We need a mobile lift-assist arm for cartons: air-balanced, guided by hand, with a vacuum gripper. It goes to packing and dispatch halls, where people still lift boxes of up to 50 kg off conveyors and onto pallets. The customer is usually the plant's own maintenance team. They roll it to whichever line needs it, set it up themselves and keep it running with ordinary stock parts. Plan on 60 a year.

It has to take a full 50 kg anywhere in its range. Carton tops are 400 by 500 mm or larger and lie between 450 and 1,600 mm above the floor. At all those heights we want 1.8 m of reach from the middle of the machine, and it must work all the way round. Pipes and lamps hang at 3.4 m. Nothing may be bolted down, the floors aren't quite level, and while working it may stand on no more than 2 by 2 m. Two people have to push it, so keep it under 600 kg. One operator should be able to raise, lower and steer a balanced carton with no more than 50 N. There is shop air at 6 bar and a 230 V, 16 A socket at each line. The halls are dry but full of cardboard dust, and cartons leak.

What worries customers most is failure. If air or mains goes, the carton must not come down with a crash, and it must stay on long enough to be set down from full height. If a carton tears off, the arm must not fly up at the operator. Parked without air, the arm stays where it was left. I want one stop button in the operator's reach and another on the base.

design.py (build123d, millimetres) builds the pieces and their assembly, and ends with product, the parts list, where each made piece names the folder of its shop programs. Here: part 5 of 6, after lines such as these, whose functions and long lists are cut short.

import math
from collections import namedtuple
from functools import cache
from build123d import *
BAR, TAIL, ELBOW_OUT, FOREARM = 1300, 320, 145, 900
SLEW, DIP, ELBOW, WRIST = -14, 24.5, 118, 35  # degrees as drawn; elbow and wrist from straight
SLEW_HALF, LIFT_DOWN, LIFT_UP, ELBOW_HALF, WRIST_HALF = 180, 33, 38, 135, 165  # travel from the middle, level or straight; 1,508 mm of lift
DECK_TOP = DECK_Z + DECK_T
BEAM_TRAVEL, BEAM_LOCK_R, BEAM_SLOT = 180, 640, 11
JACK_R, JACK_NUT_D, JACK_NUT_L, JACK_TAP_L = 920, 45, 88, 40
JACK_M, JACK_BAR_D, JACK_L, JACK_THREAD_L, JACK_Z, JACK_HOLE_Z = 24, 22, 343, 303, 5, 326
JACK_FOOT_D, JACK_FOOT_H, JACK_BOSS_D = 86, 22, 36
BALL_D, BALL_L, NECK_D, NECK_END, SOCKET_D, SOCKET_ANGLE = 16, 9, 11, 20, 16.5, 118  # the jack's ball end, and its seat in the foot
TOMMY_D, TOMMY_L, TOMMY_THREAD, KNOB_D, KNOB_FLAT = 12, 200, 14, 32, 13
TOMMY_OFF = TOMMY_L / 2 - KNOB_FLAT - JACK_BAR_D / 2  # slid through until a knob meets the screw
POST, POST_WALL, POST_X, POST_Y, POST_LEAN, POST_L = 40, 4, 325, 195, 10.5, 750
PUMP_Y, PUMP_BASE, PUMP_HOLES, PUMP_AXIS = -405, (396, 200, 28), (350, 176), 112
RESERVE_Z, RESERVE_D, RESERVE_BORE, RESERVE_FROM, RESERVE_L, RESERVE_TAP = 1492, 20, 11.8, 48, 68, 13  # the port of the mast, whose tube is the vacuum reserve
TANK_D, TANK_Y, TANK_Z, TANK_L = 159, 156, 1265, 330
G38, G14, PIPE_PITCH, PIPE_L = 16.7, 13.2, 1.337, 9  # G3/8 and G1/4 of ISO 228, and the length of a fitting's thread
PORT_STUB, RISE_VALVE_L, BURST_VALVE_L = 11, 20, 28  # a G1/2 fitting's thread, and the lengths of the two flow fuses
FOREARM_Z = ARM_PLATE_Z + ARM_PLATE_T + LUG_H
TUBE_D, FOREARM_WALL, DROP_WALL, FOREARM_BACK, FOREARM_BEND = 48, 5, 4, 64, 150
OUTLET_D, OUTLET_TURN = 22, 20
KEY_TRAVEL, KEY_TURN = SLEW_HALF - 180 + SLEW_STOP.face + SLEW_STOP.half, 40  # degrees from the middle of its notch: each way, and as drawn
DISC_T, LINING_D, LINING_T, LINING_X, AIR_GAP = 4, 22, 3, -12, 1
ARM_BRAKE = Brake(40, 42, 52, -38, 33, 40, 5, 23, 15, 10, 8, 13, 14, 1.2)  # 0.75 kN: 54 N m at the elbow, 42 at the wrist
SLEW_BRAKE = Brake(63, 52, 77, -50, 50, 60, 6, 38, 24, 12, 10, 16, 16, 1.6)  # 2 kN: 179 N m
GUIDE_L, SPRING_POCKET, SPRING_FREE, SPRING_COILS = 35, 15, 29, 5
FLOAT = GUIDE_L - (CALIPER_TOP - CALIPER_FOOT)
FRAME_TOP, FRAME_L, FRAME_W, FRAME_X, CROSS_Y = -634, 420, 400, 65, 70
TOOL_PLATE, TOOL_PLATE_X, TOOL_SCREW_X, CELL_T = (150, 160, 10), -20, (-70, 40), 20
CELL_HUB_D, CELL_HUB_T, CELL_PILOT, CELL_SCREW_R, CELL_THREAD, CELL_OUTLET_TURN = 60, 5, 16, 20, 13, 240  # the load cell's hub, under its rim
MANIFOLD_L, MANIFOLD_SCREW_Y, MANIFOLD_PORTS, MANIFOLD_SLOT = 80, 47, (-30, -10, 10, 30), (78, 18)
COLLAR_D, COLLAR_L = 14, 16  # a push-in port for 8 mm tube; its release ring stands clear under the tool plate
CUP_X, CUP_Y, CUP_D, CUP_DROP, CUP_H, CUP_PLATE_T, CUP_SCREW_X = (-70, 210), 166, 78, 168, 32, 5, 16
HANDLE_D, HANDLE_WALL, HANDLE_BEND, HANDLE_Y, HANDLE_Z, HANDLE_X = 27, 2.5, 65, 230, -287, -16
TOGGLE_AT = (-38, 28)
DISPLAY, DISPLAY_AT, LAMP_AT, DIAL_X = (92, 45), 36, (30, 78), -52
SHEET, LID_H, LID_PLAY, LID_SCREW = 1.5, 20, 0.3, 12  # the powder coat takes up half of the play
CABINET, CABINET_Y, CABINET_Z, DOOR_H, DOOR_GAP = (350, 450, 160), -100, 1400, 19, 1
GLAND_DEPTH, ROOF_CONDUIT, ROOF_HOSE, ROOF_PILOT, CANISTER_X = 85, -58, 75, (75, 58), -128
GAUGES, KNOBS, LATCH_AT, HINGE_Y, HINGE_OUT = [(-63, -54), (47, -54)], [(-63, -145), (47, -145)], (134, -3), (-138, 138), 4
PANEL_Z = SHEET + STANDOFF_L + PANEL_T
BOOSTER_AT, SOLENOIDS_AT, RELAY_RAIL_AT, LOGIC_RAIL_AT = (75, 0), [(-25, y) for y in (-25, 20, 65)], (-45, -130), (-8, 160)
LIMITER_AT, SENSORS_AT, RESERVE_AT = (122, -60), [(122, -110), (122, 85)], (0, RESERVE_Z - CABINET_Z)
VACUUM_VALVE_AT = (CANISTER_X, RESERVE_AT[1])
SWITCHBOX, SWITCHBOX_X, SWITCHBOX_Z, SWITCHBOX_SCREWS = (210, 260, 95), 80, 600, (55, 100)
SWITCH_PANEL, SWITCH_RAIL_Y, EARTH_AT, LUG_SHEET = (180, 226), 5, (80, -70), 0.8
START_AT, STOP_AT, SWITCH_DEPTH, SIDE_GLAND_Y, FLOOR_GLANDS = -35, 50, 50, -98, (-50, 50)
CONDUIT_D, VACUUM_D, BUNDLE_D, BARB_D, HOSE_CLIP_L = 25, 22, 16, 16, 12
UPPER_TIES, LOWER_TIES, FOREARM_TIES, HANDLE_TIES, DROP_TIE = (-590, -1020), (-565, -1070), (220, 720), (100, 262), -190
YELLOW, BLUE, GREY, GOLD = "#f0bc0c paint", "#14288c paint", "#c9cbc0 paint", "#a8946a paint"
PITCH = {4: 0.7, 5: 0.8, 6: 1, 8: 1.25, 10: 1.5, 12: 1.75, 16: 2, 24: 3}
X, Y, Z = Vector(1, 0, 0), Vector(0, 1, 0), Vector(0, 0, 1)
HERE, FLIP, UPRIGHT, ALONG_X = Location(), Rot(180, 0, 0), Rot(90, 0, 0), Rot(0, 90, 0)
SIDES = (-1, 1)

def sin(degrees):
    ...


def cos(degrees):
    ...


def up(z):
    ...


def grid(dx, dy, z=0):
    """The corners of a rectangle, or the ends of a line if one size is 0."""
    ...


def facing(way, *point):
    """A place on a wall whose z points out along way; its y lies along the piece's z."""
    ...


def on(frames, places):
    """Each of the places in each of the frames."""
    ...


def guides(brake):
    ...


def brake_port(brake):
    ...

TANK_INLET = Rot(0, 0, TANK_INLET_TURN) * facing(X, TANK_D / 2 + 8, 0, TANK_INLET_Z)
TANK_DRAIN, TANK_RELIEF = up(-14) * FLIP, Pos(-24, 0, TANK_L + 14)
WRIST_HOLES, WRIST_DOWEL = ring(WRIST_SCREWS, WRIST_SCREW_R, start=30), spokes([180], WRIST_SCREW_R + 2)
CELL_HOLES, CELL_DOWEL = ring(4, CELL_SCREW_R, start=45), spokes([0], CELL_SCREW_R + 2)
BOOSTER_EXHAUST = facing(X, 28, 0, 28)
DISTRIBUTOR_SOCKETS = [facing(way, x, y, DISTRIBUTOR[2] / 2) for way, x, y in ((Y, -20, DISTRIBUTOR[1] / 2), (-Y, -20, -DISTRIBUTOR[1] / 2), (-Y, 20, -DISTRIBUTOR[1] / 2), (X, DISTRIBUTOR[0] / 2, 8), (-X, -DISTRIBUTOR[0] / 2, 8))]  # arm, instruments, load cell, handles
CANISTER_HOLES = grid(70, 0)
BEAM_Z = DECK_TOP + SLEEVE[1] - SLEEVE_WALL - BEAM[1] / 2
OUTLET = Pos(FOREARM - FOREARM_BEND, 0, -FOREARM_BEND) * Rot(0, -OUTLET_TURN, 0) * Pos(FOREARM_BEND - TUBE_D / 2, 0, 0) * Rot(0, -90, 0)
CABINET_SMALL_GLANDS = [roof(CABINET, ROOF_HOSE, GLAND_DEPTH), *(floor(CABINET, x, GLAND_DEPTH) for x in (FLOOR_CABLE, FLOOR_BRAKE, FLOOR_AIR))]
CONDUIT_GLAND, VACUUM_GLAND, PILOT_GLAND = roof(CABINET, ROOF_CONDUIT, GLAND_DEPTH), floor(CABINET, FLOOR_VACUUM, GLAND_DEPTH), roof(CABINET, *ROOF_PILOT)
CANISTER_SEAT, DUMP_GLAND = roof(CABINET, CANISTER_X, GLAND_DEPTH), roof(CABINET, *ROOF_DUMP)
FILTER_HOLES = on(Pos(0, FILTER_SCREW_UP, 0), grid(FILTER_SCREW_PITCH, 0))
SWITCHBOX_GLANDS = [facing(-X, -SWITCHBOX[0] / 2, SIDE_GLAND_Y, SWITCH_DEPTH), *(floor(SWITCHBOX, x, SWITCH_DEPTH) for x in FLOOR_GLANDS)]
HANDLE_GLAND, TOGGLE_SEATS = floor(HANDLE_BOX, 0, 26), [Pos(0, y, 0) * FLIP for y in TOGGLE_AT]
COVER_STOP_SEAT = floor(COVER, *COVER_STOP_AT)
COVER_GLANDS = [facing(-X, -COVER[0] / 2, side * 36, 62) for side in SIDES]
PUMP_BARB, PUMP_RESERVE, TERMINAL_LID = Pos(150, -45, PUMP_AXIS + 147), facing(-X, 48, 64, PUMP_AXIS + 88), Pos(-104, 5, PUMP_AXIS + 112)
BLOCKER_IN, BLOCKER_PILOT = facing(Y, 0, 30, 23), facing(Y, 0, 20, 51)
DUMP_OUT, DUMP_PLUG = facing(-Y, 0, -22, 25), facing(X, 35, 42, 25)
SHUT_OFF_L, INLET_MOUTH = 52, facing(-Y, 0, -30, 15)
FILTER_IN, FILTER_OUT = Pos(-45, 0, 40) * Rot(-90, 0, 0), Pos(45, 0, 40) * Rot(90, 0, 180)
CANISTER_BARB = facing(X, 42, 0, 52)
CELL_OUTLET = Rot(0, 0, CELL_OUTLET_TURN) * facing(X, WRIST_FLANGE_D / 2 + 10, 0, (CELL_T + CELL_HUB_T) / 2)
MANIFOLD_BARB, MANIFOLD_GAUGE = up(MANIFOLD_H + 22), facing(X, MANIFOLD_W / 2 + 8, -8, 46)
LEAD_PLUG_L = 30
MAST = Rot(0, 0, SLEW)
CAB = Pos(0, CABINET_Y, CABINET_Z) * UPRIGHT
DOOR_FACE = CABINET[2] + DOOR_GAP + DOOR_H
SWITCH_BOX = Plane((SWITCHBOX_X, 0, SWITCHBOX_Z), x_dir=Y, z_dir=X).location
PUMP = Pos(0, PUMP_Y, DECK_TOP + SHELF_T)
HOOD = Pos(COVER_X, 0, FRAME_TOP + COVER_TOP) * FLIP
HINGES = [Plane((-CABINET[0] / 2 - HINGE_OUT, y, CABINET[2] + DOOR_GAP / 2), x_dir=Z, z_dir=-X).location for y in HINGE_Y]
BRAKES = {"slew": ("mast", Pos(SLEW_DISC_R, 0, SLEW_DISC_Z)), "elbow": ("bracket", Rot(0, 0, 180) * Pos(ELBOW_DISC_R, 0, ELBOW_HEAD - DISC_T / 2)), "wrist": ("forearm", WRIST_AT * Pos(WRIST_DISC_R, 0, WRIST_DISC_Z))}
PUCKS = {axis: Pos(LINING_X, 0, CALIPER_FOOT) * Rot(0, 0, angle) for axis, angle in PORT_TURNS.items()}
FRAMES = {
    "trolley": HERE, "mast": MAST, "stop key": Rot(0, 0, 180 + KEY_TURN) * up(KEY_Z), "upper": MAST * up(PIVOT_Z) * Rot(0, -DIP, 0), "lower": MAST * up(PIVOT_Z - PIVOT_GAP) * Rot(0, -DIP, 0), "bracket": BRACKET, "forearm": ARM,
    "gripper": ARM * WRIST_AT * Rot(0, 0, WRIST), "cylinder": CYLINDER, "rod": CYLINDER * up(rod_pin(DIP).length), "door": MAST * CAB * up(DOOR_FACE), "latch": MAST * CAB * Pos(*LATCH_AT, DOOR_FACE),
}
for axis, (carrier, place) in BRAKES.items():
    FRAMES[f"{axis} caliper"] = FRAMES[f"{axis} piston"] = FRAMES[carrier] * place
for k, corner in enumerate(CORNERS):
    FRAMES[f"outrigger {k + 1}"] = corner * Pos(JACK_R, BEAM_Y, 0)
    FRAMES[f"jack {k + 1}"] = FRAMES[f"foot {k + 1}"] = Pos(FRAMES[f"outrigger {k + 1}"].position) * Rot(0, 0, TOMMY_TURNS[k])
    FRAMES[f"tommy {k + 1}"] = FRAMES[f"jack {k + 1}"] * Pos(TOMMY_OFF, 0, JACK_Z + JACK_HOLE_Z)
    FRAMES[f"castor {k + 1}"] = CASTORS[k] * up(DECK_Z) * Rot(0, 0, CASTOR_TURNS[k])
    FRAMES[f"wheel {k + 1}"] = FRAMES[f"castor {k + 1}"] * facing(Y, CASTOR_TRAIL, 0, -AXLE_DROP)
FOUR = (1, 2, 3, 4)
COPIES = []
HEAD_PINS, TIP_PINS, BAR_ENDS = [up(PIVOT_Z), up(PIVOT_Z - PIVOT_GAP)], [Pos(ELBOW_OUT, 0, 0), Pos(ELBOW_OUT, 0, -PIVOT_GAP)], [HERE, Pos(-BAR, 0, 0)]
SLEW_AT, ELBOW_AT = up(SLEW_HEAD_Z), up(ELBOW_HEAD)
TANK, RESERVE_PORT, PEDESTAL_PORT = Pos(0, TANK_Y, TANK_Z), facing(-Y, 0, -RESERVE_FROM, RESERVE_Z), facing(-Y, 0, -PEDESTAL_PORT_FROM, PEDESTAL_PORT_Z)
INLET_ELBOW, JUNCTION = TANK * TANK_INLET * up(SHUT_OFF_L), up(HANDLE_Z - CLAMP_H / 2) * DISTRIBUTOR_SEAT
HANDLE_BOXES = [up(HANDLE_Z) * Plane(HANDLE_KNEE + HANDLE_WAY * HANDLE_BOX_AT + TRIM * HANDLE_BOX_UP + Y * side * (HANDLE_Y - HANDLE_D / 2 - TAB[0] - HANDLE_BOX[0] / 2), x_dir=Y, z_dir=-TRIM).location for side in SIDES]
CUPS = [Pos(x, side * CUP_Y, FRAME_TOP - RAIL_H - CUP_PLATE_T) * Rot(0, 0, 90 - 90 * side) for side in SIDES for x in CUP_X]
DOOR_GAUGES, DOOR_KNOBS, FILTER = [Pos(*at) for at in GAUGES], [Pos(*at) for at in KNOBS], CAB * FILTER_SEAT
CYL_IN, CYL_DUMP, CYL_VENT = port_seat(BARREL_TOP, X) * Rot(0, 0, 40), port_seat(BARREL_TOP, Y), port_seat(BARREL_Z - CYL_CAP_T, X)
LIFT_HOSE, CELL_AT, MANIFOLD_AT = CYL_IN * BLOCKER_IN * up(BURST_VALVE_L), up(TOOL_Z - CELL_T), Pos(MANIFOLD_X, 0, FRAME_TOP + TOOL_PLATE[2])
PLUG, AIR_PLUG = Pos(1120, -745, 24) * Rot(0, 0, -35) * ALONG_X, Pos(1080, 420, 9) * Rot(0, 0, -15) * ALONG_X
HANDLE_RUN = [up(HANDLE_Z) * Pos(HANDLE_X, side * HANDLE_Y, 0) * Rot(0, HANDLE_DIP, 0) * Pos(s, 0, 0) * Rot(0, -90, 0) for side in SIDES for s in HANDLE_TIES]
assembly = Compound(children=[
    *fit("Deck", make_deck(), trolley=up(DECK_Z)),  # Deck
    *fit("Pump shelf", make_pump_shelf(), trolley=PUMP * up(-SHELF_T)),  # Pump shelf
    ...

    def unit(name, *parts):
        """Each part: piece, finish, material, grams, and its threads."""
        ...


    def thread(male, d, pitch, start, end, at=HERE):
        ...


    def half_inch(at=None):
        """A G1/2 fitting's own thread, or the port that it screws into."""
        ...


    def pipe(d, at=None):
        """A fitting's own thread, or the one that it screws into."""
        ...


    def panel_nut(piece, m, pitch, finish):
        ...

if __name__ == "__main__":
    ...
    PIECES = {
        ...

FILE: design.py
        **unit("air receiver 5 l 1 MPa", ("Air receiver", YELLOW, "steel", 4600, pipe(G38, TANK_INLET), pipe(G14, TANK_DRAIN), pipe(G14, TANK_RELIEF))),
        **unit("drain cock G1/4", ("Drain cock", "brass", "brass", 45, pipe(G14))), **unit("safety valve G1/4 0.9 MPa", ("Safety valve", "brass", "brass", 55, pipe(G14))),
        **unit("lockable shut-off and exhaust slide valve 3/2 G3/8", ("Shut-off valve", "#1470d2 paint", "aluminium", 110, pipe(G38), pipe(G38, up(SHUT_OFF_L)))),
        **unit("push-in elbow G3/8 x 12 with check valve", ("Inlet elbow", "chrome", "brass", 70, pipe(G38))), **unit("quick-coupling plug DN 7.2 for a 12 hose", ("Air plug", "chrome", "brass", 45)),
        **unit("filter regulator G3/8 5 um 1 MPa with gauge, push-in elbows and bracket", ("Filter regulator", "#b9bcbc paint", "aluminium", 480, *(thread(False, 5, 0.8, 0, 6, at) for at in FILTER_HOLES)), ("Filter elbow", "white plastic", "PBT", 25), ("Filter bowl", "clear", "PC", 40), ("Filter guard", "#b9bcbc paint", "aluminium", 50), ("Filter gauge", "black plastic", "ABS", 50), ("Filter dial", "white plastic", "aluminium", 1)),
        **unit("vacuum valve 3/2 G1/2, bistable, with check valve and reserve port, solenoids 24 V 6 W", ("Vacuum valve", "aluminium", "aluminium", 700)), **unit("push-in fitting G1/4 x 12", ("Reserve fitting", "chrome", "brass", 30, pipe(G14))),
        **unit("vacuum filter 20 m3/h with 16 barbs", ("Vacuum filter", "black paint", "steel", 560, *(thread(False, 5, 0.8, 0, 11, at) for at in CANISTER_HOLES)), ("Vacuum filter clip", "chrome", "steel", 12)),
        **unit("volume booster G1/2 1 MPa", ("Volume booster", "#b9bcbc paint", "aluminium", 620, half_inch(BOOSTER_EXHAUST))),
        **unit("exhaust throttle G1/2 with silencer", ("Lowering throttle", "brass", "brass", 80, half_inch())),
        **unit("pilot-operated blocking valve G1/2, port-mounted, inlet G3/8, with bleed button", ("Blocking valve", "chrome", "brass", 190, half_inch(), pipe(G38, BLOCKER_IN))),
        **unit("in-line hose-burst valve G3/8 for a 14 hose, shuts at 700 Nl/min", ("Hose-burst valve", "chrome", "brass", 70, pipe(G38))),
        **unit("flow fuse G1/2, shuts outward at 110 Nl/min, 1 mm bleed", ("Rise valve", "brass", "brass", 75, half_inch(), half_inch(up(RISE_VALVE_L)))), **unit("silencer G1/2", ("Silencer", "copper", "sintered bronze", 35, half_inch())),
        **unit("solenoid angle valve 2/2 G1/2, shut at rest, 12 bore, 20 ms, 24 V 4 W", ("Dump valve", "black paint", "aluminium", 320, half_inch(), half_inch(DUMP_OUT))),
        **unit("adjustable relief valve G1/2, set to 0.24 MPa", ("Dump relief valve", "brass", "brass", 140, half_inch())),
        **unit("pressure regulator G1/8, sealed at 0.5 MPa", ("Load limiter", "aluminium", "aluminium", 90)), **unit("pressure switch 1 MPa 24 V 0.5 W", ("Pressure switch", "black plastic", "PA6", 70)),
        **unit("pressure transducer 1 MPa 4-20 mA 24 V 0.5 W", ("Pressure transducer", "black plastic", "PA6", 70)),
        **unit("solenoid valve 3/2 G1/8 24 V 3 W, universal: piped open or shut at rest", ("Solenoid valve", "aluminium", "aluminium", 190)),
        **unit("precision regulator 0.8 MPa, panel thread M20x1.5", ("Precision regulator", "chrome", "aluminium", 140, thread(True, 20, 1.5, -SHEET, 6))),
        **unit("panel pressure gauge 50 mm 1 MPa", ("Door gauge", "black paint", "steel", 90, thread(True, 40, 1.5, 0, -22)), ("Door dial", "white plastic", "aluminium", 2)),
        **unit("pressure gauge 40 mm 1 MPa, G1/4 at the back", ("Lift gauge", "black paint", "steel", 80, pipe(G14)), ("Lift dial", "white plastic", "aluminium", 1)),
        **unit("vacuum gauge 60 mm with push-in tee", ("Vacuum gauge", "chrome", "steel", 130, thread(True, 12, 1, 0, -12)), ("Vacuum dial", "white plastic", "aluminium", 2)),
        **unit("digital vacuum switch and display 96x48 24 V 2 W, output 4-20 mA, with panel clips", ("Vacuum display", "black plastic", "ABS", 190), ("Display window", "#d01418 plastic", "acrylic", 1)),
        **unit("vacuum manifold, barb 16 to four push-in ports 8 at 20 pitch and one 6, with strainer", ("Vacuum manifold", "#1470d2 plastic", "PBT", 95)), **unit("worm-drive hose clip 16-27", ("Hose clip", "stainless steel", "stainless steel 304", 14)),
        **unit("flange load cell 2 kN, 150 N m off centre, with amplifier 4-20 mA 24 V 1 W",
               ("Load cell", "blackened steel", "steel", 900, *(thread(False, 8, PITCH[8], CELL_HUB_T, CELL_T, at) for at in WRIST_HOLES), *(thread(False, 8, PITCH[8], 0, CELL_THREAD, at) for at in CELL_HOLES))),
        **unit("bellows suction cup 78 NBR on stem M12", ("Cup stem", "chrome", "brass", 190, thread(True, 12, 1.75, 0, 30)), ("Suction cup", "black rubber", "rubber NBR", 40)),
        **unit("corner bracket 28x28 for 20 series profile", ("Corner bracket", "aluminium", "aluminium", 12)), **unit("slot nut M5 slot 6", ("Slot nut", "zinc steel", "steel", 2, thread(False, 5, 0.8, -0.6, -5))),
        **unit("cabinet hinge 40x36", ("Fixed hinge leaf", "chrome", "zinc", 20), ("Door hinge leaf", "chrome", "zinc", 16)),
        **unit("quarter-turn cam latch", ("Latch housing", "chrome", "zinc", 90, thread(True, 20, 1.5, 0, -16)), ("Latch handle", "chrome", "zinc", 35), ("Latch cam", "zinc steel", "steel", 20)),
        **unit("ring terminal M4 1.5 mm2", ("Earth lug", "copper", "copper", 0.4)), **unit("toothed lock washer DIN 6798 A4.3", ("Toothed washer", "zinc steel", "spring steel", 0.2)),
        **unit("toothed lock washer DIN 6798 A8.4", ("Lock washer", "zinc steel", "spring steel", 0.7)), **unit("weld stud ISO 13918 M4x8", ("Earth stud", "copper", "mild steel S235", 0.8, thread(True, 4, 0.7, 1.5, 8))),
        **unit("rubber grommet for a 38 bore", ("Inlet grommet", "black rubber", "rubber NBR", 10)), **unit("rubber grommet for a 22 hole", ("Outlet grommet", "black rubber", "rubber NBR", 3)),
        **unit("top-hat rail 35x7.5", ("Mounting rail", "zinc steel", "steel", 55)), **unit("circuit breaker 2-pole C10 230 V", ("Circuit breaker", "white plastic", "PA6", 220)),
        **unit("contactor 9 A coil 230 V with thermal overload relay 4 A", ("Contactor", "dark grey plastic", "PA6", 470)), **unit("power supply 230 V to 24 V 1.5 A 36 W, fused and short-circuit-proof", ("Power supply", "dark grey plastic", "PC", 130)),
        **unit("plug-in terminal block 6-way 2.5 mm2 with earth terminal", ("Terminal block", "#9a9a94 plastic", "PA6", 45)), **unit("relay block 6 x 24 V 0.5 W, contacts 6 A", ("Relay block", "#2c5aa0 plastic", "PC", 160)),
        **unit("logic relay 24 V 3 W, 5 ms cycle, 8 digital and 4 analogue inputs, 8 transistor outputs 0.5 A", ("Logic relay", "dark grey plastic", "PC", 190)), **unit("safety relay 24 V 2 W with monitored reset", ("Safety relay", "#f0bc0c plastic", "PC", 150)),
        **unit("capacitor buffer module 24 V 2 A 1 kJ with mains-fail contact", ("Buffer module", "dark grey plastic", "PC", 330)),
        **unit("distributor box 5 x M12 24 V 2 A", ("Distributor", "black plastic", "PBT", 70, *(thread(False, 12, 1, 0, -10, at) for at in DISTRIBUTOR_SOCKETS))), **unit("keyed plug M12 17-pole 24 V", ("Lead plug", "black plastic", "PA6", 14, thread(True, 12, 1, 0, -8))),
        **unit("selector switch 22 mm 230 V 6 A", ("Pump switch", "chrome", "PA6", 50, thread(True, 22, 1, 0, -14))), **unit("emergency stop button 22 mm 2 NC 230 V 6 A", ("Emergency stop button", "#d81e28 plastic", "PA6", 60, thread(True, 22, 1, 0, -14))),
        **unit("flashing lamp and buzzer 22 mm 24 V 1 W 85 dB", ("Warning lamp", "#e8323c plastic", "PC", 20, thread(True, 22, 1, 0, -14))), **unit("toggle switch 12 mm 24 V 6 A", ("Toggle switch", "chrome", "PA6", 28, thread(True, 12, 1, -SHEET, 9))),
        **unit("cable gland M20, clamps 10 to 14", ("Cable gland", "black plastic", "PA6", 10, thread(True, 20, 1.5, 0, -9))), **unit("hose gland M32, clamps 18 to 25", ("Hose gland", "black plastic", "PA6", 22, thread(True, 32, 1.5, 0, -9))),
        **unit("cable gland M12 fine, clamps 4 to 7", ("Small gland", "black plastic", "PA6", 4, thread(True, 12, 1, 0, -9))), **unit("mains plug IEC 60309 230 V 16 A", ("Mains plug", "#1470d2 plastic", "PA6", 130)),
        **panel_nut("Button nut", 22, 1, "chrome"), **panel_nut("Gland nut", 20, 1.5, "black plastic"), **panel_nut("Door nut", 20, 1.5, "chrome"), **panel_nut("Hose gland nut", 32, 1.5, "black plastic"),
        **panel_nut("Gauge nut", 40, 1.5, "chrome"), **panel_nut("Toggle nut", 12, 1, "chrome"), **panel_nut("Cover nut", 12, 1, "chrome"),
        **{piece: entry for piece, length in (("Conduit tie", 350), ("Bar tie", 300), ("Tube tie", 250), ("Handle tie", 200)) for piece, entry in unit(f"cable tie 8x{length}", (piece, "black plastic", "PA6", 3)).items()},
    }

    PIECES["Pedestal port"]["folder"] = PIECES["Mast port"]["folder"]
    PIECES["Jack screw"]["threads"] = [thread(True, JACK_M, PITCH[JACK_M], NECK_END, JACK_THREAD_L)]
    PIECES["Jack nut"]["threads"] = [thread(False, JACK_M, PITCH[JACK_M], 0, JACK_TAP_L)]

    def copies(piece, *which):
        """A piece's copies: all, those with the numbers given, or those on the bodies given."""
        return [c for c in COPIES if c.piece == piece and (not which or c.body in which or int(c.name.rpartition("-")[2]) in which)]

    def names(piece, *which):
        return [c.name for c in copies(piece, *which)]

    def join(kind, first, second):
        """The shorter list is spread evenly over the longer."""
        a, b = (names(side) if isinstance(side, str) else side for side in (first, second))
        count = max(len(a), len(b))
        return [[a[k * len(a) // count], b[k * len(b) // count], kind] for k in range(count)]

    def point(body, place=HERE):
        return [round(v, 3) for v in (FRAMES[body] * place).position]

    def heading(frame, way):
        return [round(v, 6) for v in (frame * Pos(way)).position - frame.position]

    def joint(name, kind, base, moves, way, at=HERE, **more):
        return {"name": name, "type": kind, "on": base, "moves": moves, "at": point(moves, at), "axis": heading(FRAMES[moves], way), **more}

    def put(piece, *which, way=Z, travel=60, **more):
        """Each copy comes along its own way; copies that come the same way share a step."""
        steps = {}
        for c in copies(piece, *which):
            steps.setdefault(tuple(round(v, 4) + 0 for v in heading(c.place, way)), []).append(c.name)
        return [{"put": group, "from": list(along), "travel": travel, **more} for along, group in steps.items()]

    def singly(piece, *which, **how):
        return [step for k, _ in enumerate(copies(piece), 1) if f"{piece}-{k}" in names(piece, *which) for step in put(piece, k, **how)]

    def tuck(piece, *which, travel, via):
        """One by one, round a corner: the last stretch is along its own axis."""
        return [{"put": [c.name], "path": [heading(c.place, Z * travel), *map(list, via)]} for c in copies(piece, *which)]

    def bring(what, body="trolley", way=Z, travel=300):
        return [{"put": what, "from": heading(FRAMES[body], way), "travel": travel}]

    def start(*what):
        return [{"put": list(what)}]

    def group(name, *steps):
        return [{"group": name, "steps": [step for some in steps for step in some]}]

    def swivel(axis, travel, shaft):
        """The nut is tightened until the spindle turns with a slight drag, and locked at the nearest tooth: this takes up what the bearings' widths stray."""
        upper, lower = ({"put": [cup.name, cone.name], "from": heading(cup.place, Z), "travel": travel} for cup, cone in zip(copies(f"{axis} bearing cup"), copies(f"{axis} bearing cone")))
        return [upper, *put(f"{axis} seal"), *shaft, lower, *put(f"{axis} tab washer", way=-Z), *put(f"{axis} locknut", way=-Z)]

    def pivot_bearings(body, pins):
        """Into both bosses of a bar: a bearing, the spacer, the other bearing."""
        steps = []
        for outer, pin in zip(zip(*[iter(names("Pivot bearing outer", body))] * 2), pins):
            steps += bring([outer[0], f"Pivot bearing inner-{2 * pin - 1}"], body, -Y, 40) + bring([f"Bearing spacer-{pin}"], body, Y, 110) + bring([outer[1], f"Pivot bearing inner-{2 * pin}"], body, Y, 40)
        return steps

    def brake(axis, jaws, bush, spring, guide, cylinder, piston, screw):
        """The caliper slides over the disc; its cylinder comes from below, held off by air. At the slew, where the pedestal's bolts are in the way, it is fitted on the bench."""
        carrier, caliper, moving = BRAKES[axis][0], f"{axis} caliper", f"{axis} piston"
        power = (group(f"{axis} brake cylinder", start(*names(cylinder, caliper), *names(piston, moving)), put("Pressing block", moving, travel=20), put("Pressing lining", moving, travel=10))
                 + bring([f"@{axis} brake cylinder"], caliper, -Z, 40) + put(screw, caliper, travel=60))
        on_bench, in_place = (power, []) if axis == "slew" else ([], power)
        return (group(caliper, start(*names(jaws, caliper)), put(bush, caliper, travel=20), put("Backing lining", caliper, way=-Z, travel=30), put(spring, carrier, way=-Z, travel=20), on_bench) + bring([f"@{caliper}"], caliper, X, 120)
                + put(guide, carrier) + put("Guide nut", carrier, travel=15) + in_place)

    SLEW_BRAKE_PIECES = ("Slew caliper", "Slew guide bush", "Slew caliper spring", "Slew guide screw", "Slew brake cylinder", "Slew brake piston", "Slew brake screw")
    ARM_BRAKE_PIECES = ("Brake caliper", "Guide bush", "Caliper spring", "Guide screw", "Brake cylinder", "Brake piston", "Brake screw")

    def earth_wire(k):
        return put("Earth lug", k + 1, travel=15) + put("Toothed washer", k + 1, travel=15) + put("Earth nut", k, travel=15)

    def rail_group(piece, k, way, brackets, nuts):
        """A rail with its slot nuts slid in and its corner brackets screwed on."""
        fitted = put("Corner bracket", *brackets) + put("Frame screw", *brackets, travel=12) if brackets else []
        return group(f"{piece} {k}", start(f"{piece}-{k}"), bring(names("Slot nut", *brackets, *nuts), "gripper", way, FRAME_L), fitted)

    def run(body, *points, frame=None):
        return [(body, ((frame or FRAMES[body]) * Pos(*p)).position) for p in points]

    def lead(body, place, *distances):
        """Points on the axis of a gland, port or tie."""
        return [(body, (FRAMES[body] * place * up(z)).position) for z in distances]

    def cable(d, finish, *runs):
        stops = [stop for some in runs for stop in some]
        steps = [(b[1] - a[1]) for a, b in zip(stops, stops[1:])]
        ways = [steps[0]] + [a.normalized() * b.length + b.normalized() * a.length for a, b in zip(steps, steps[1:])] + [steps[-1]]
        return {"d": d, "finish": finish, "through": [[body, [round(v, 1) for v in at], [round(v, 3) for v in way.normalized()]] for (body, at), way in zip(stops, ways)]}

    RUBBER, CLEAR_HOSE, BLUE_TUBE = "black rubber", "#d8d4e0 plastic", "#1470d2 plastic"
    IN_CAB, IN_BOX = MAST * CAB, SWITCH_BOX
    SIDE_GLAND, MOTOR_GLAND, MAINS_GLAND = on(SWITCH_BOX, SWITCHBOX_GLANDS)
    HOSE_OUT, CONTROL_IN, BRAKE_OUT, AIR_IN = on(CAB, CABINET_SMALL_GLANDS)
    BRAKE_PORTS = {axis: at * brake_port(SLEW_BRAKE if axis == "slew" else ARM_BRAKE) for axis, at in PUCKS.items()}
    ARM_LEAD, DISPLAY_LEAD, CELL_LEAD, *HANDLE_LEADS = on(on(JUNCTION, DISTRIBUTOR_SOCKETS), up(LEAD_PLUG_L))
    LIVE, NEUTRAL, EARTH, LOW_VOLTS = "#6b4423 plastic", "#5a9bd8 plastic", "#8cc63f plastic", "#70747a plastic"
    RIDE = (HANDLE_D + BUNDLE_D) / 2 + 3
    CONDUIT_BRANCH = [(-1201, -104, 1537)]

    def handle_branch(k):
        side, gland = SIDES[k], HANDLE_BOXES[k] * HANDLE_GLAND
        return cable(14, RUBBER, lead("gripper", HANDLE_LEADS[k], 0, 15), run("gripper", (-22, side * 155, -263), (6, side * 210, -264)), *(lead("gripper", tie * Pos(RIDE, 0, 0), 0) for tie in HANDLE_RUN[2 * k: 2 * k + 2]),
                     run("gripper", (296, side * 208, -326)), lead("gripper", gland, 30, 10, -14))

    def through_forearm(d, finish, y):
        """It swings to the outside of the bend, and so meets the outlet in a wide arc."""
        bend = [(FOREARM - FOREARM_BEND + r * cos(angle), y, FOREARM_Z - FOREARM_BEND + r * sin(angle)) for r, angle in ((150, 90), (156, 65), (163, 42), (163, 33), (155, 23.4), (134, OUTLET_TURN), (129, OUTLET_TURN))]
        return cable(d, finish, run("forearm", (-FOREARM_BACK, y, FOREARM_Z), (400, y, FOREARM_Z), *bend))

    def in_box(d, finish, *points):
        return cable(d, finish, run("trolley", *points, frame=IN_BOX))

    def in_cabinet(d, finish, *points, door=()):
        """It goes on past the hinge to the points in door."""
        return cable(d, finish, run("mast", *points, frame=IN_CAB), run("door", *door, frame=IN_CAB))

    product = {
        "name": "Mobile pneumatic balancing manipulator, 50 kg, with vacuum carton gripper",
        "yearly": 60,
        "pieces": PIECES,
        "bodies": {body: [c.name for c in COPIES if c.body == body] for body in FRAMES},
        "joins": [
            # MAG fillet welds; the sheet boxes are TIG welded
            *join("weld", "Pump shelf", "Deck"), *join("weld", "Outrigger sleeve", "Deck"), *join("weld", "Handle post", "Deck"), *join("weld", "Handle grip", "Handle post"), *join("weld", "Jack nut", "Outrigger beam"), *join("weld", "Weld nut", "Outrigger beam"),
            *join("weld", "Pedestal tube", "Pedestal foot"), *join("weld", "Pedestal port", "Pedestal tube"), *join("weld", "Gusset", "Pedestal foot"), *join("weld", "Gusset", "Pedestal tube"), *join("weld", "Pedestal flange", "Pedestal tube"), *join("weld", "Box saddle", "Pedestal tube"),
            *join("weld", "Housing flange", "Slew housing"), *join("weld", "Slew collar", "Slew housing"),
            *join("weld", "Mast tube", "Mast foot"), *join("weld", "Mast port", "Mast tube"), *join("weld", ["Mast flange-1"], "Mast tube"), *join("weld", "Mast saddle", "Mast tube"), *join("weld", "Mast rib", "Mast foot"), *join("weld", "Mast rib", "Mast tube"),
            *join("weld", "Eye pad", "Mast foot"), *join("weld", "Cylinder eye", "Eye pad"), *join("weld", "Head cheek", ["Mast flange-2"]), *join("weld", "Head tie", "Head cheek"), *join("weld", "Door keeper", "Cabinet"), *join("weld", "Earth stud", ["Switch box-1", "Switch box lid-1"]),
            *join("weld", names("Pivot boss", "upper"), "Upper bar"), *join("weld", names("Pivot boss", "lower"), "Lower bar"), *join("weld", "Tail cheek", "Upper bar"), *join("weld", "Tail cheek", ["Pivot boss-1"]),
            *join("weld", "Tail cheek", ["Tail strip-1"]), *join("weld", "Tail cheek", ["Tail strip-2"]), *join("weld", "Elbow cheek", "Elbow housing"), *join("weld", "Brake shelf", "Elbow cheek"), *join("weld", "Stop bridge", "Elbow cheek"),
            *join("weld", "Forearm lug", "Forearm plate"), *join("weld", "Forearm lug", "Forearm tube"), *join("weld", ["Tube flange-1"], "Forearm tube"), *join("weld", names("Tube flange", "gripper"), "Drop tube"),
            *join("weld", "Handlebar", "Handle clamp"), *join("weld", "Box tab", "Handlebar"), *join("weld", "Box tab", "Handle box"),
            *(pair for axis in ("Slew", "Elbow", "Wrist") for pair in join("press", f"{axis} bearing cup", f"{axis} housing") + join("press", f"{axis} seal", f"{axis} housing") + join("press", [f"{axis} bearing cone-1"], f"{axis} spindle")),
            *join("press", "Slew end cap", "Slew housing"), *join("press", "Elbow end cap", "Elbow housing"), *join("press", "Eye bush", "Cylinder eye"), *join("press", "Pivot bearing outer", "Pivot boss"),
            *join("press", "Slew guide bush", "Slew caliper"), *join("press", "Guide bush", "Brake caliper"), *join("press", "Wrist stop pin", "Wrist housing"), *join("press", "Dowel", ["Pedestal flange-1", "Slew spindle-1", "Mast flange-1", "Mast flange-1", "Elbow spindle-1"]),
            *join("press", "Wrist dowel", ["Wrist spindle-1", "Wrist housing-1", "Load cell-1", "Tool plate-1"]), *join("press", "Foot pin", "Jack foot"), *join("press", "Blanking plug", "Switch box"), *join("press", "Grip plug", "Handle grip"),
            *join("press", "Inlet grommet", "Forearm tube"), *join("press", "Outlet grommet", "Forearm tube"), *join("clamp", "Handle clamp", "Drop tube"), *join("clamp", "Clamp cap", "Drop tube"),
            *join("glue", "Backing lining", names("Slew caliper") + names("Brake caliper")), *join("glue", "Pressing lining", "Pressing block"),
            *join("clamp", "Hose clip", ["Pump body-1", "Vacuum valve-1", "Vacuum valve-1", "Vacuum filter-1", "Vacuum filter-1", "Vacuum manifold-1"]),
            *join("glue", "Display window", "Vacuum display"), *join("glue", "Cylinder cushion", ["Cylinder cap-1", "Cylinder head-1"]), *join("press", "Rod bush", "Cylinder head"),  # these come fitted in their bought units
            *join("snap", "Vacuum display", "Gripper cover"), *join("snap", "Circlip", "Cylinder pin"), *join("snap", "Key circlip", "Slew housing"),
            *join("snap", ["Circuit breaker-1", "Contactor-1", "Power supply-1", "Terminal block-1"], ["Mounting rail-1"]), *join("snap", ["Relay block-1", *names("Terminal block", "mast")], ["Mounting rail-2"]),
            *join("snap", ["Logic relay-1", "Safety relay-1", "Buffer module-1"], ["Mounting rail-3"]),
            *join("tie", "Conduit tie", "Upper bar"), *join("tie", "Bar tie", "Lower bar"), *join("tie", names("Tube tie", "forearm"), "Forearm tube"), *join("tie", names("Tube tie", "gripper"), "Drop tube"), *join("tie", "Handle tie", "Handlebar"),
        ],
        "joints": [
            # Slew, elbow and wrist are pushed by hand, and the spring brakes hold them when the operator lets go
            joint("slew", "hinge", "trolley", "mast", Z, SLEW_AT, range=[-SLEW_HALF - SLEW, SLEW_HALF - SLEW], holds_by="hand"),
            joint("slew stop", "hinge", "trolley", "stop key", Z, range=[-KEY_TRAVEL - KEY_TURN, KEY_TRAVEL - KEY_TURN]),
            joint("lift", "hinge", "mast", "upper", Y, range=[DIP - LIFT_DOWN, DIP + LIFT_UP]),
            joint("lower bar", "hinge", "mast", "lower", Y),
            joint("levelling", "hinge", "upper", "bracket", Y, TIP_PINS[0]),
            joint("cylinder tilt", "hinge", "mast", "cylinder", Y),
            joint("stroke", "slide", "cylinder", "rod", Z),
            joint("elbow", "hinge", "bracket", "forearm", Z, range=[-ELBOW_HALF - ELBOW, ELBOW_HALF - ELBOW], holds_by="hand"),
            joint("wrist", "hinge", "forearm", "gripper", Z, range=[-WRIST_HALF - WRIST, WRIST_HALF - WRIST], holds_by="hand"),
            *(joint(f"{axis} brake float", "slide", carrier, f"{axis} caliper", -Z, guides(SLEW_BRAKE if axis == "slew" else ARM_BRAKE)[0], range=[0, AIR_GAP]) for axis, (carrier, _) in BRAKES.items()),
            *(joint(f"{axis} brake", "slide", f"{axis} caliper", f"{axis} piston", Z, Pos(LINING_X, 0, 0), range=[0, 2 * AIR_GAP], after={f"{axis} brake float": AIR_GAP}, holds_by="load") for axis in BRAKES),
            joint("latch", "hinge", "door", "latch", Z, range=[0, 90], holds_by=["Latch handle-1", "Latch housing-1"]),
            joint("door", "hinge", "mast", "door", -Y, up(-DOOR_FACE) * HINGES[0], range=[0, 155], after={"latch": 90}, holds_by="hand"),
            *(joint(f"outrigger {k}", "slide", "trolley", f"outrigger {k}", -X, up(BEAM_Z), range=[0, BEAM_TRAVEL], holds_by=[f"Lock screw-{k}", f"Outrigger sleeve-{k}"]) for k in FOUR),
            *(joint(f"jack {k}", "screw", f"outrigger {k}", f"jack {k}", Z, pitch=PITCH[JACK_M], range=[0, 360 * (DECK_TOP - JACK_FOOT_H) / PITCH[JACK_M]]) for k in FOUR),
            *(joint(f"foot {k}", "ball", f"jack {k}", f"foot {k}", Z, up(JACK_Z + BALL_D / 2), slack=True) for k in FOUR),
            *(joint(f"tommy bar {k}", "slide", f"jack {k}", f"tommy {k}", -X, Pos(-TOMMY_OFF, 0, 0), range=[0, 2 * TOMMY_OFF], holds_by="hand") for k in FOUR),
            # The pedals of castors 1 and 2 lock swivel and wheel, and are drawn as part of their forks
            *(joint(f"castor {k}", "hinge", "trolley", f"castor {k}", Z) for k in FOUR),
            *(joint(f"wheel {k}", "hinge", f"castor {k}", f"wheel {k}", Z) for k in FOUR),
        ],
        "loops": [
            {"between": ["lower", "bracket"], "at": point("bracket", TIP_PINS[1]), "axis": heading(MAST, Y)},
            {"between": ["rod", "upper"], "at": point("rod"), "axis": heading(MAST, Y)},  # the rod eye's ball also takes up misalignment
        ],
        "followers": [{"joint": "slew stop", "between": ["Slew stop key-1", *names("Slew buffer")], "pushed": True}],
        "stops": [
            *({"joint": "slew", "at": side * SLEW_HALF - SLEW, "between": ["Slew housing-1", "Slew stop key-1"]} for side in SIDES),
            *({"joint": "elbow", "at": side * ELBOW_HALF - ELBOW, "between": [pad, "Forearm plate-1"]} for side, pad in zip(SIDES, names("Elbow buffer")[::-1])),
            *({"joint": "wrist", "at": side * WRIST_HALF - WRIST, "between": ["Wrist spindle-1", "Wrist stop pin-1"]} for side in SIDES),
            *({"joint": f"outrigger {k}", "at": at, "between": [f"Lock screw-{k}", f"Outrigger sleeve-{k}"]} for k in FOUR for at in (0, BEAM_TRAVEL)),
        ],
        "springs": [{"copy": c.name, "from": [c.body, list(c.place.position)], "to": [f"{axis} caliper", list((c.place * up(SPRING_POCKET + FLOAT)).position)]} for axis, (carrier, _) in BRAKES.items() for c in copies("Slew caliper spring", carrier) + copies("Caliper spring", carrier)],
        # The rod side has 11,470 mm2 and loses 5 % in its seals. With the arm level, where weight and payload ask most (1,510 N m), the lever is 320 mm. The limiter's
        #   0.5 MPa lifts 70 kg at most, where 98 would tip the trolley. Toward the ends it falls to 247 mm, and the load's lever with it: 0.41 MPa floats 50 kg at every height. One rating for all heights
        "drives": [{"joint": "lift", "by": ["Cylinder barrel-1", "Piston rod-1"], "rated": 1740, "peak": 1740, "speed": 20, "brake": False}],  # no brake: the blocking valve in the cylinder's port holds the arm on its air
        "tools": [{"on": "Tool plate-1", "at": point("gripper", Pos(sum(CUP_X) / 2, 0, FRAME_TOP - CUP_DROP)), "payload_kg": 50}],
        # Mains, 230 V 4 A: plug, terminals, C10 breaker. From under the breaker go the power supply and the top of the contactor, which feeds the pump motor (550 W) through
        #   its overload relay; the pump switch lies between the contactor's live terminal and its coil. Earth: terminal to a screw in the panel, which bonds the
        #   pedestal, to a stud each in box and lid, and a core of the motor and control cables.
        # Control, 24 V 1.5 A (1.3 A drawn at most): power supply, control cable, cabinet terminals, buffer module, which carries it for 45 s without mains. The logic relay reads
        #   the four toggles (grip, brakes, and a release for each hand), the supply's pressure switch and the buffer's mains-fail contact, and at 4 to 20 mA the vacuum display,
        #   the load cell and the lift line's transducer. By the relay block it works the three solenoid valves (3 W each: brakes, load selector, blocking valve's pilot), the
        #   vacuum valve's two coils (6 W) and the warning lamp; a transistor output works the dump valve (4 W) by its own lead. The gripper's leads and the load cell's plug
        #   into the distributor, and reach the cabinet by the 16-core cable in the conduit.
        # Stop: the buttons on the switch box and on the gripper lie in the safety relay's loop. It cuts the valves of brakes and pilot, both shut at rest, so the brakes
        #   spring on and the blocking valve traps the cylinder's air. Pump, selector and vacuum stay as they were, so the carton stays on. A supply under 0.5 MPa, a lift
        #   line under 0.15 MPa or a signal under 4 mA acts as a stop. Nothing moves again, after a stop or a loss of 24 V, until the brake toggle is switched on and off,
        #   and then only once the transducer stands within 0.03 MPa of what floats the weighed load: 0.24 MPa, and 0.0035 more for each kg.
        # Air, 0.6 MPa: hose, check valve, shut-off valve, receiver, filter regulator, booster, hose-burst valve, blocking valve, the cylinder's rod side. The limiter feeds the
        #   no-load and the load regulator, and the selector gives one of them to the booster, which exhausts through its throttle. The hose-burst valve shuts at 0.8 m/s.
        # Lost carton: if the weight on the load cell halves while the pressure stands, the selector drops to no-load and, within 60 ms and at a stop too, the dump valve lets the rod
        #   side down to the relief valve's 0.24 MPa. When 50 kg tear off with the arm level, it rises 140 mm at 0.55 m/s; 180 mm at worst. Without any current the rise valve
        #   shuts the cap side at 0.6 m/s, and its trapped air ends that rise after 360 mm.
        # Setting down: while both release toggles are held, the selector keeps the pressure 0.04 MPa under what floats the weighed load, which sinks at 0.45 m/s (0.7 at
        #   the first swing), from the top in 3.7 s. The cups are vented only when the load cell has borne under a tenth of the carton's weight for 0.5 s. A carton in the air
        #   never weighs under 0.85 of it, and stays on at the stroke's lower end too.
        # Vacuum, -85 kPa: pump, its check valve with the reserve in the pedestal, vacuum valve with its check valve and the reserve in the mast, filter, manifold, four cups;
        #   13.6 l in all. The vacuum that the pump reaches tests the carton's leak: the lift takes up to 25 kg at -70 kPa (3 m3/h), and more only at -80 kPa (1.2 m3/h).
        #   The lamp sounds 3 kPa under these, or when the mains fail, and the lift still carries. Without the pump the cups then hold 50 kg with a factor of 2 for 8.5 s and
        #   drop it after 20 s; 25 kg, for 6.5 s and after 9 s.
        "cables": [
            cable(11, RUBBER, lead("trolley", PLUG, 0, -40), run("trolley", (960, -630, 6), (770, -480, 6), (690, -330, 8), (560, -260, 80), (440, -235, 171), (330, -130, 174), (215, 10, 250)), lead("trolley", MAINS_GLAND, 70, 20, -25), run("trolley", (60, -60, 44), (60, -23, 40), frame=IN_BOX)),
            cable(10, RUBBER, run("trolley", (-12, -50, 45), (-25, -80, 48), frame=IN_BOX), lead("trolley", MOTOR_GLAND, -20, 20, 40), run("trolley", (127, -75, 394), (108, -135, 384), (40, -215, 362)), lead("trolley", PUMP * facing(Y, -70, 81, PUMP_AXIS + 84), 35, 0)),
            cable(12, RUBBER, run("trolley", (55, -23, 28), (51, -66, 28), (0, -95, 30), (-45, -98, 36), frame=IN_BOX), lead("trolley", SIDE_GLAND, -20, 20, 60), run("trolley", (128, -290, 490), (110, -410, 548), (95, -445, 672), (35, -345, 830)), run("mast", (-15, -222, 998), (-52, -190, 1085)), lead("mast", CONTROL_IN, 40, 15, -20), run("mast", (-62, -158, 42), frame=IN_CAB)),
            cable(10, RUBBER, run("mast", (-5, -25, 62), (-12, -60, 92), (-26, -130, 92), frame=IN_CAB), lead("mast", BRAKE_OUT, -20, 20, 50), run("mast", (5, -188, 1030), (62, -180, 935), (112, -132, 887)), lead("slew caliper", BRAKE_PORTS["slew"], 26, 0)),
            cable(VACUUM_D, CLEAR_HOSE, lead("trolley", PUMP * PUMP_BARB, 0, 35), run("trolley", (114, -436, 538), (43, -406, 554), (-68, -348, 464), (-135, -235, 415), (-155, -120, 510), (-142, -92, 680)), run("mast", (-122, -138, 910)),
                  lead("mast", CAB * VACUUM_GLAND, 70, 20, -40), run("mast", (CANISTER_X, -30, GLAND_DEPTH), (CANISTER_X, VACUUM_VALVE_AT[1] - 59, GLAND_DEPTH), frame=IN_CAB)),
            cable(12, BLUE_TUBE, lead("trolley", PUMP * PUMP_RESERVE, 0, 8), run("trolley", (5, -322, 364), (-8, -275, 336), (-2, -215, 306)), lead("trolley", PEDESTAL_PORT * up(RESERVE_L + 24), 20, 0)),
            cable(VACUUM_D, CLEAR_HOSE, lead("mast", CAB * CANISTER_SEAT * CANISTER_BARB, 24, 50), run("mast", (-292, -178, 1635), (-345, -182, 1525), (-402, -122, 1436)), run("lower", (-418, -40, 1462), (-392, -8, 1578), (-428, 0, 1648), frame=MAST),
                  run("lower", (LOWER_TIES[0], 0, -34), (-670, 0, -54), (-825, 0, -60), (LOWER_TIES[1], 0, -34)), run("bracket", (-1088, -15, 1345), (-1205, -75, 1242), (-1310, -135, 1330), frame=MAST), run("forearm", (-1328, -150, 1482), frame=MAST),
                  run("forearm", (FOREARM_TIES[0], 0, FOREARM_Z - 35.5), (315, 10, FOREARM_Z - 54), (480, 0, FOREARM_Z - 58), (FOREARM_TIES[1] - 80, 0, FOREARM_Z - 39), (FOREARM_TIES[1], 0, FOREARM_Z - 35.5)), run("forearm", (-830, -635, 1535), (-715, -610, 1395), (-775, -630, 1280), frame=MAST),
                  run("gripper", (-47, 57, -117), (-35.5, 0, DROP_TIE), (-67, -20, -265), (-82, -8, -340), (-78, -2, -440)), lead("gripper", MANIFOLD_AT * MANIFOLD_BARB, 38, 0)),
            cable(CONDUIT_D, RUBBER, lead("mast", CAB * CONDUIT_GLAND, -12, 20, 45), run("mast", (7, -163, 1761), (65, -127, 1841), (40, -108, 1925), (-55, -98, 1972)), run("upper", (-200, -62, 2), (-400, -56, -4), (UPPER_TIES[0], -38, 0), (-800, -54, -20), (UPPER_TIES[1], -38, 0)),
                  run("upper", (-984, -54, 1541), (-1010, -100, 1440), frame=MAST), run("bracket", (-1090, -115, 1390), (-1173, -114, 1437), *CONDUIT_BRANCH, (-1191, -66, 1618), (-1184, 15, 1646), (-1198, 105, 1640), frame=MAST), run("forearm", (-112, 142, FOREARM_Z), (-142, 58, FOREARM_Z), (-75, 2, FOREARM_Z), (-FOREARM_BACK, 0, FOREARM_Z))),
            through_forearm(7, LOW_VOLTS, 3.8), through_forearm(6, BLUE_TUBE, -4.2),
            cable(BUNDLE_D, RUBBER, lead("forearm", up(FOREARM_Z) * OUTLET, -4, 14), run("forearm", (-930, -722, 1504), (-900, -688, 1482), (-825, -682, 1450), (-730, -690, 1375), (-700, -688, 1280), frame=MAST),
                  run("gripper", (110, 110, -128), (10, 64, -142), (-33, 32, -178)), lead("gripper", ARM_LEAD, 12, 0)),
            handle_branch(0), handle_branch(1),
            cable(10, RUBBER, run("forearm", (-700, -688, 1280), (-730, -745, 1195), (-800, -835, 1140), (-835, -925, 1190), frame=MAST), run("wrist caliper", (78, 4, -80)), lead("wrist caliper", BRAKE_PORTS["wrist"], 20, 0)),
            cable(8, RUBBER, run("bracket", *CONDUIT_BRANCH, (-1165, -140, 1552), (-1180, -200, 1525), (-1270, -215, 1468), (-1375, -175, 1452), (-1432, -115, 1490), frame=MAST), lead("elbow caliper", BRAKE_PORTS["elbow"], 22, 0)),
            cable(14, RUBBER, run("mast", (BOOSTER_AT[0], 44, 40.5), (BOOSTER_AT[0], 64, 40.5), frame=IN_CAB), lead("mast", HOSE_OUT, -20, 20, 70), run("mast", (130, -195, 1815), (246, -204, 1862), (350, -150, 1815)), lead("cylinder", LIFT_HOSE, 30, 0)),
            cable(4, RUBBER, run("mast", (-5, 65, 61.5), (-4, 66, 74), (12, 74, 94), (60, 112, 92), (88, 165, 62), frame=IN_CAB), lead("mast", CAB * PILOT_GLAND, -14, 20), run("mast", (78, -172, 1700), (130, -185, 1815), (246, -194, 1862), (357, -139, 1819)), lead("cylinder", CYL_IN * BLOCKER_PILOT, 30, 0)),
            cable(5, RUBBER, run("mast", (-30, 194, 60.5), (-28, 193, 76), (-5, 180, 98), (55, 150, 104), (100, 158, 80), (101, 182, 46), frame=IN_CAB), lead("mast", CAB * DUMP_GLAND, -14, 20),
                  run("mast", (112, -128, 1700), (150, -70, 1748), (166, 20, 1756), (205, 92, 1730)), lead("cylinder", CYL_DUMP * DUMP_PLUG, 14, 0)),
            cable(12, BLUE_TUBE, lead("trolley", AIR_PLUG, 0, -40), run("trolley", (900, 435, 14), (760, 335, 170), (630, 255, 490), (456, 230, 700), (321, 248, 850)), run("mast", (142, 280, 1110)), lead("mast", INLET_ELBOW * INLET_MOUTH, 40, 0)),
            cable(14, RUBBER, lead("mast", Pos(0, TANK_Y, TANK_Z + TANK_L), 24, 60), run("mast", (60, 135, 1740), (165, 30, 1790), (200, -110, 1740), (212, -205, 1600)), lead("mast", FILTER * FILTER_IN, 70, 24)),
            cable(14, RUBBER, lead("mast", FILTER * FILTER_OUT, 24, 70), run("mast", (228, -122, 1220), (215, -128, 1105), (150, -150, 1062), (80, -185, 1097)), lead("mast", AIR_IN, 40, 15, -20), run("mast", (72, -120, 55), (75, -70, 41), (75, -44, 40.5), frame=IN_CAB)),
            # In the switch box
            in_box(6, RUBBER, (60, 33, 35), (56, 58, 33), (30, 73, 28), (-26, 76, 26), (-49, 66, 31), (-54, 46, 35)),
            in_box(4, RUBBER, (-60, -36, 46), (-60, -42, 46), (-65, -53, 46), (-76, -57, 46), (-87, -50, 46), (-90, -30, 46), (-90, 45, 46), (-80, 72, 44), (-56, 84, 40), (-38, 81, 38), (-29, 71, 38), (-28, 60, 38)),
            in_box(4, RUBBER, (-62, -36, 24), (-58, -66, 22), (-20, -80, 20), (17, -66, 22), (22, -40, 24)),
            in_box(3, LIVE, (-30, 60, 52), (-31, 70, 52), (-38, 84, 50), (-39, 94, 50)),
            in_box(3, LIVE, (-31, 94, 50), (-29, 83, 50), (-22, 71, 52), (-20, 60, 52)),
            in_box(3, NEUTRAL, (-14, 60, 44), (-11, 67, 44), (-4, 70, 44), (3, 67, 44), (6, 60, 44)),
            in_box(3, EARTH, (68, -23, 24), (71, -44, 22), (78, -58, 16), (EARTH_AT[0], EARTH_AT[1] + 4.5, PANEL_Z + 1.5)),
            in_box(3, EARTH, (68, -23, 38), (72, -40, 42), (90, -52, 48), (SWITCHBOX[0] / 2 - 3.5, EARTH_AT[1] + 4.5, SWITCH_DEPTH)),
            in_box(3, EARTH, (SWITCHBOX[0] / 2 - 3.5, EARTH_AT[1], SWITCH_DEPTH + 4.5), (94, -72, 68), (70, -95, 76), (30, -100, 80), (15, -80, 84), (45, -68, 88), (EARTH_AT[0] - 4.5, EARTH_AT[1], SWITCHBOX[2] - 0.5)),
            in_box(3, LOW_VOLTS, (46, 90, 50), (47, 72, 50), (53, 52, 48), (54, 33, 48)),
            in_box(3, LOW_VOLTS, (54, 90, 50), (57, 72, 50), (64, 52, 48), (66, 33, 48)),
            in_box(4, LOW_VOLTS, (28, 50, 22), (35, 66, 22), (49, 71, 22), (61, 58, 22), (56, 33, 22)),
            # In the cabinet: wires, then air
            in_cabinet(5, LOW_VOLTS, (-62, -102, 40), (-58, -76, 40), (-39, -62, 42), (-19, -72, 44), (-14, -91, 44)),
            *(in_cabinet(4, LOW_VOLTS, (-8 + 8 * k, -91, 30), (-14, -64 + 5 * k, 28 + k), (-60, -60 + 5 * k, 36 + 2 * k), (-92 - 5 * k, y - 26, 56), (-78, y - 2, 62), (-56, y, 62)) for k, (_, y) in enumerate(SOLENOIDS_AT)),
            in_cabinet(4, LOW_VOLTS, (18, -91, 24), (8, -56, 22), (-70, -48, 22), (-96, 0, 28), (-95, 45, 34), (-95, 64, 34)),
            in_cabinet(8, LOW_VOLTS, (-68, -102, 26), (-70, -70, 30), (-78, -10, 34), (-76, 70, 28), (-70, 100, 28), (-69, 115, 28)),
            *(in_cabinet(3, LOW_VOLTS, (x - 10, 205, 30), (x - 7, 212, 30), (x, 215, 30), (x + 7, 212, 30), (x + 10, 205, 30)) for x in (-6, 19)),
            in_cabinet(4, LOW_VOLTS, (*SENSORS_AT[0], 67.5), (122, -107, 80), (122, -80, 94), (112, 40, 100), (60, 84, 76), (24, 98, 56), (-14, 104, 52), (-20, 115, 50)),
            in_cabinet(4, LOW_VOLTS, (*SENSORS_AT[1], 67.5), (120, 86, 82), (100, 94, 100), (40, 114, 104), (-16, 126, 94), (-34, 128, 74), (-35, 128, 60.5)),
            in_cabinet(7, LOW_VOLTS, (-37, -102, 48), (-48, -70, 66), (-72, -20, 100), (-70, 100, 108), (ROOF_CONDUIT - 5, 180, GLAND_DEPTH + 2), (ROOF_CONDUIT - 5, 213, GLAND_DEPTH)),
            in_cabinet(VACUUM_D, CLEAR_HOSE, (CANISTER_X, VACUUM_VALVE_AT[1] + 59, GLAND_DEPTH), (CANISTER_X, CABINET[1] / 2 - 24, GLAND_DEPTH)),
            in_cabinet(12, BLUE_TUBE, *((x, RESERVE_AT[1], z) for x, z in ((0, 40), (0, 43), (-12.3, 72.7), (-42, GLAND_DEPTH), (CANISTER_X + 40, GLAND_DEPTH)))),
            in_cabinet(6, BLUE_TUBE, (-5, -25, 62), (-7, -18, 86), (-20, 20, 104), (-44, 110, 106), (ROOF_CONDUIT + 5, 185, GLAND_DEPTH + 2), (ROOF_CONDUIT + 5, 213, GLAND_DEPTH)),
            in_cabinet(4, BLUE_TUBE, (47, -20, 32), (28, -22, 32), (6, -25, 32)),
            in_cabinet(4, BLUE_TUBE, (47, 20, 32), (31, 28, 32), (24, 54, 32), (6, 65, 32)),
            in_cabinet(4, BLUE_TUBE, (6, 20, 42), (22, 18, 54), (34, 10, 98), (56, 4, 120), (73, 0, 110), (75, 0, 94.5)),
            *(in_cabinet(4, BLUE_TUBE, (103, side * 18, 28), (114, side * 21, 31), (122, side * 34, 34.5), (122, y - side * 12, 34.5)) for side, y in zip(SIDES, (LIMITER_AT[1], SENSORS_AT[1][1]))),
            in_cabinet(4, BLUE_TUBE, (122, LIMITER_AT[1] - 12, 34.5), (122, SENSORS_AT[0][1] + 12, 34.5)),
            in_cabinet(4, BLUE_TUBE, (110, LIMITER_AT[1], 48), (98, LIMITER_AT[1], 50), (50, -64, 78), (-10, -72, 104), (-100, -30, 110), (-150, -65, 105), (-155, -125, 130), door=[(-130, -140, 145), (-105, -145, 152), (-81, -145, 150)]),
            in_cabinet(4, BLUE_TUBE, door=[(KNOBS[0][0] + 18, -145, 150), (KNOBS[1][0] - 18, -145, 150)]),
            *(in_cabinet(4, BLUE_TUBE, door=[(x, -127, 135), (x, -100, 126), (x, -74, 118), (x, y - 4, 127), (x, y, 144)]) for x, y in GAUGES),
            *(in_cabinet(4, BLUE_TUBE, (port, 20, 61.5), (port - 8 + k, 16, 96 + k / 2), (-90, -5 + k, 122), (-150 + k / 2, -50 + k, 140 + k / 2), door=[(-128, -105 + k, 150), (x - 34, -112 + k, 112), (x - 8, y + 8, 104), (x, y, 122.5)]) for k, port, (x, y) in zip((0, 6), (-23, -5), KNOBS)),
            # On the gripper
            *(cable(3, LOW_VOLTS, lead("gripper", box * HANDLE_GLAND, -14), run("gripper", (side * 15, y - 28 + 12 * (y < 0), 42), (side * 6, y - 8, 42), (0, y, 25.5), frame=FRAMES["gripper"] * box)) for box in HANDLE_BOXES for side, y in enumerate(TOGGLE_AT)),
            cable(6, RUBBER, lead("gripper", DISPLAY_LEAD, 0, 15), run("gripper", (-30, 26, -420), (-16, 30, -500), (0, 35, -552)), lead("gripper", HOOD * COVER_GLANDS[0], 36, 20, -14), run("gripper", (-30, -24, 52), (-12, -14, 42), (6, -12, 40), frame=FRAMES["gripper"] * HOOD)),
            cable(5, RUBBER, lead("gripper", CELL_LEAD, 0, 15), run("gripper", (-42, -24, -430), (-44, -42, -520), (-54, -82, -580)), lead("gripper", CELL_AT * CELL_OUTLET, 14, 0)),
            cable(3, LOW_VOLTS, run("gripper", (6, 14, 48), (-8, 18, 54), (-10, 26, 72), (10, 30, 78), (42, *LAMP_AT), frame=FRAMES["gripper"] * HOOD)),
            cable(3, LOW_VOLTS, run("gripper", (6, 2, 52), (-8, 4, 55), (-21, 3, 67), frame=FRAMES["gripper"] * HOOD), lead("gripper", HOOD * COVER_STOP_SEAT, -48, -40)),
            cable(6, BLUE_TUBE, lead("gripper", MANIFOLD_AT * MANIFOLD_GAUGE, 0, 4), run("gripper", (-30, -15, FRAME_TOP + 59), (-5, -35, FRAME_TOP + 65)), lead("gripper", HOOD * COVER_GLANDS[1], 36, 20, 5, -10), run("gripper", (-50, 26, 50), (DIAL_X, 2, 28), (DIAL_X, 0, 12), frame=FRAMES["gripper"] * HOOD)),
            cable(4, BLUE_TUBE, run("gripper", (DIAL_X + 6, 0, 9), (-28, 3, 12), (-12, 8, 25), (6, 10, 28), frame=FRAMES["gripper"] * HOOD)),

            *(cable(8, BLUE_TUBE, lead("gripper", MANIFOLD_AT * Pos(0, y, -COLLAR_L), 0, -15), run("gripper", *via), lead("gripper", cup * facing(-Y, 0, -30, -60), 20, 0)) for y, cup, via in (
                (MANIFOLD_PORTS[0], CUPS[0], [(-74, -58, FRAME_TOP - 85)]), (MANIFOLD_PORTS[3], CUPS[2], [(-74, 58, FRAME_TOP - 85)]),
                (MANIFOLD_PORTS[1], CUPS[1], [(-30, -22, FRAME_TOP - 66), (110, -50, FRAME_TOP - 62), (190, -75, FRAME_TOP - 90)]), (MANIFOLD_PORTS[2], CUPS[3], [(-30, 22, FRAME_TOP - 66), (110, 50, FRAME_TOP - 62), (190, 75, FRAME_TOP - 90)]))),
        ],
        # Weldments are coated before anything is fitted to them. The swivels are packed with grease; the stop key and each caliper's second guide are greased.
        #   Screws and buffers go into tapped metal with medium thread locker, but for the lock screws and the earths. Hoses and wires are laid last, through the open boxes
        "order": [
            *group("deck", start("Deck-1"), put("Pump shelf"), bring(names("Outrigger sleeve")), bring(names("Handle post"), way=Z), bring(["Handle grip-1"], way=Vector(sin(POST_LEAN), 0, cos(POST_LEAN)))), *start("@deck"), *put("Grip plug", way=-Z, travel=20),
            *(step for k in FOUR for step in bring([f"Castor plate-{k}", *(c.name for c in COPIES if c.body in (f"castor {k}", f"wheel {k}"))], way=-Z, travel=60)), *(step for k, at in enumerate(grid(50, 50), 1) for step in tuck("Castor screw", *range(k, 17, 4), travel=17, via=[at.position, Z * -120])),
            *(step for k in FOUR for step in group(f"outrigger {k}", start(f"Outrigger beam-{k}"), bring([f"Weld nut-{k}"], f"outrigger {k}", -X, 135), put("Jack nut", k, way=X), put("Jack screw", k, travel=280), put("Jack foot", k, way=-Z), put("Foot pin", k, travel=80), put("Tommy bar", k, travel=TOMMY_L), put("Ball knob", f"tommy {k}", travel=30))
              + bring([f"@outrigger {k}"], f"outrigger {k}", X, 200) + put("Lock screw", k, travel=20)),
            *group("pedestal", start("Pedestal foot-1"), put("Pedestal tube"), put("Pedestal port", travel=30), put("Gusset", way=X), put("Box saddle", way=X), put("Pedestal flange")), *bring(["@pedestal"], travel=900), *put("Foot screw"), *put("Reserve fitting", "trolley", travel=30),
            *bring([c.name for c in COPIES if c.piece.startswith("Pump") and c.piece not in ("Pump shelf", "Pump screw", "Pump switch")]),
            *(step for piece in ("Lock washer", "Pump screw") for step in singly(piece, 1, 2, 3, travel=30) + tuck(piece, 4, travel=14, via=[X * 40, Z * 300])),
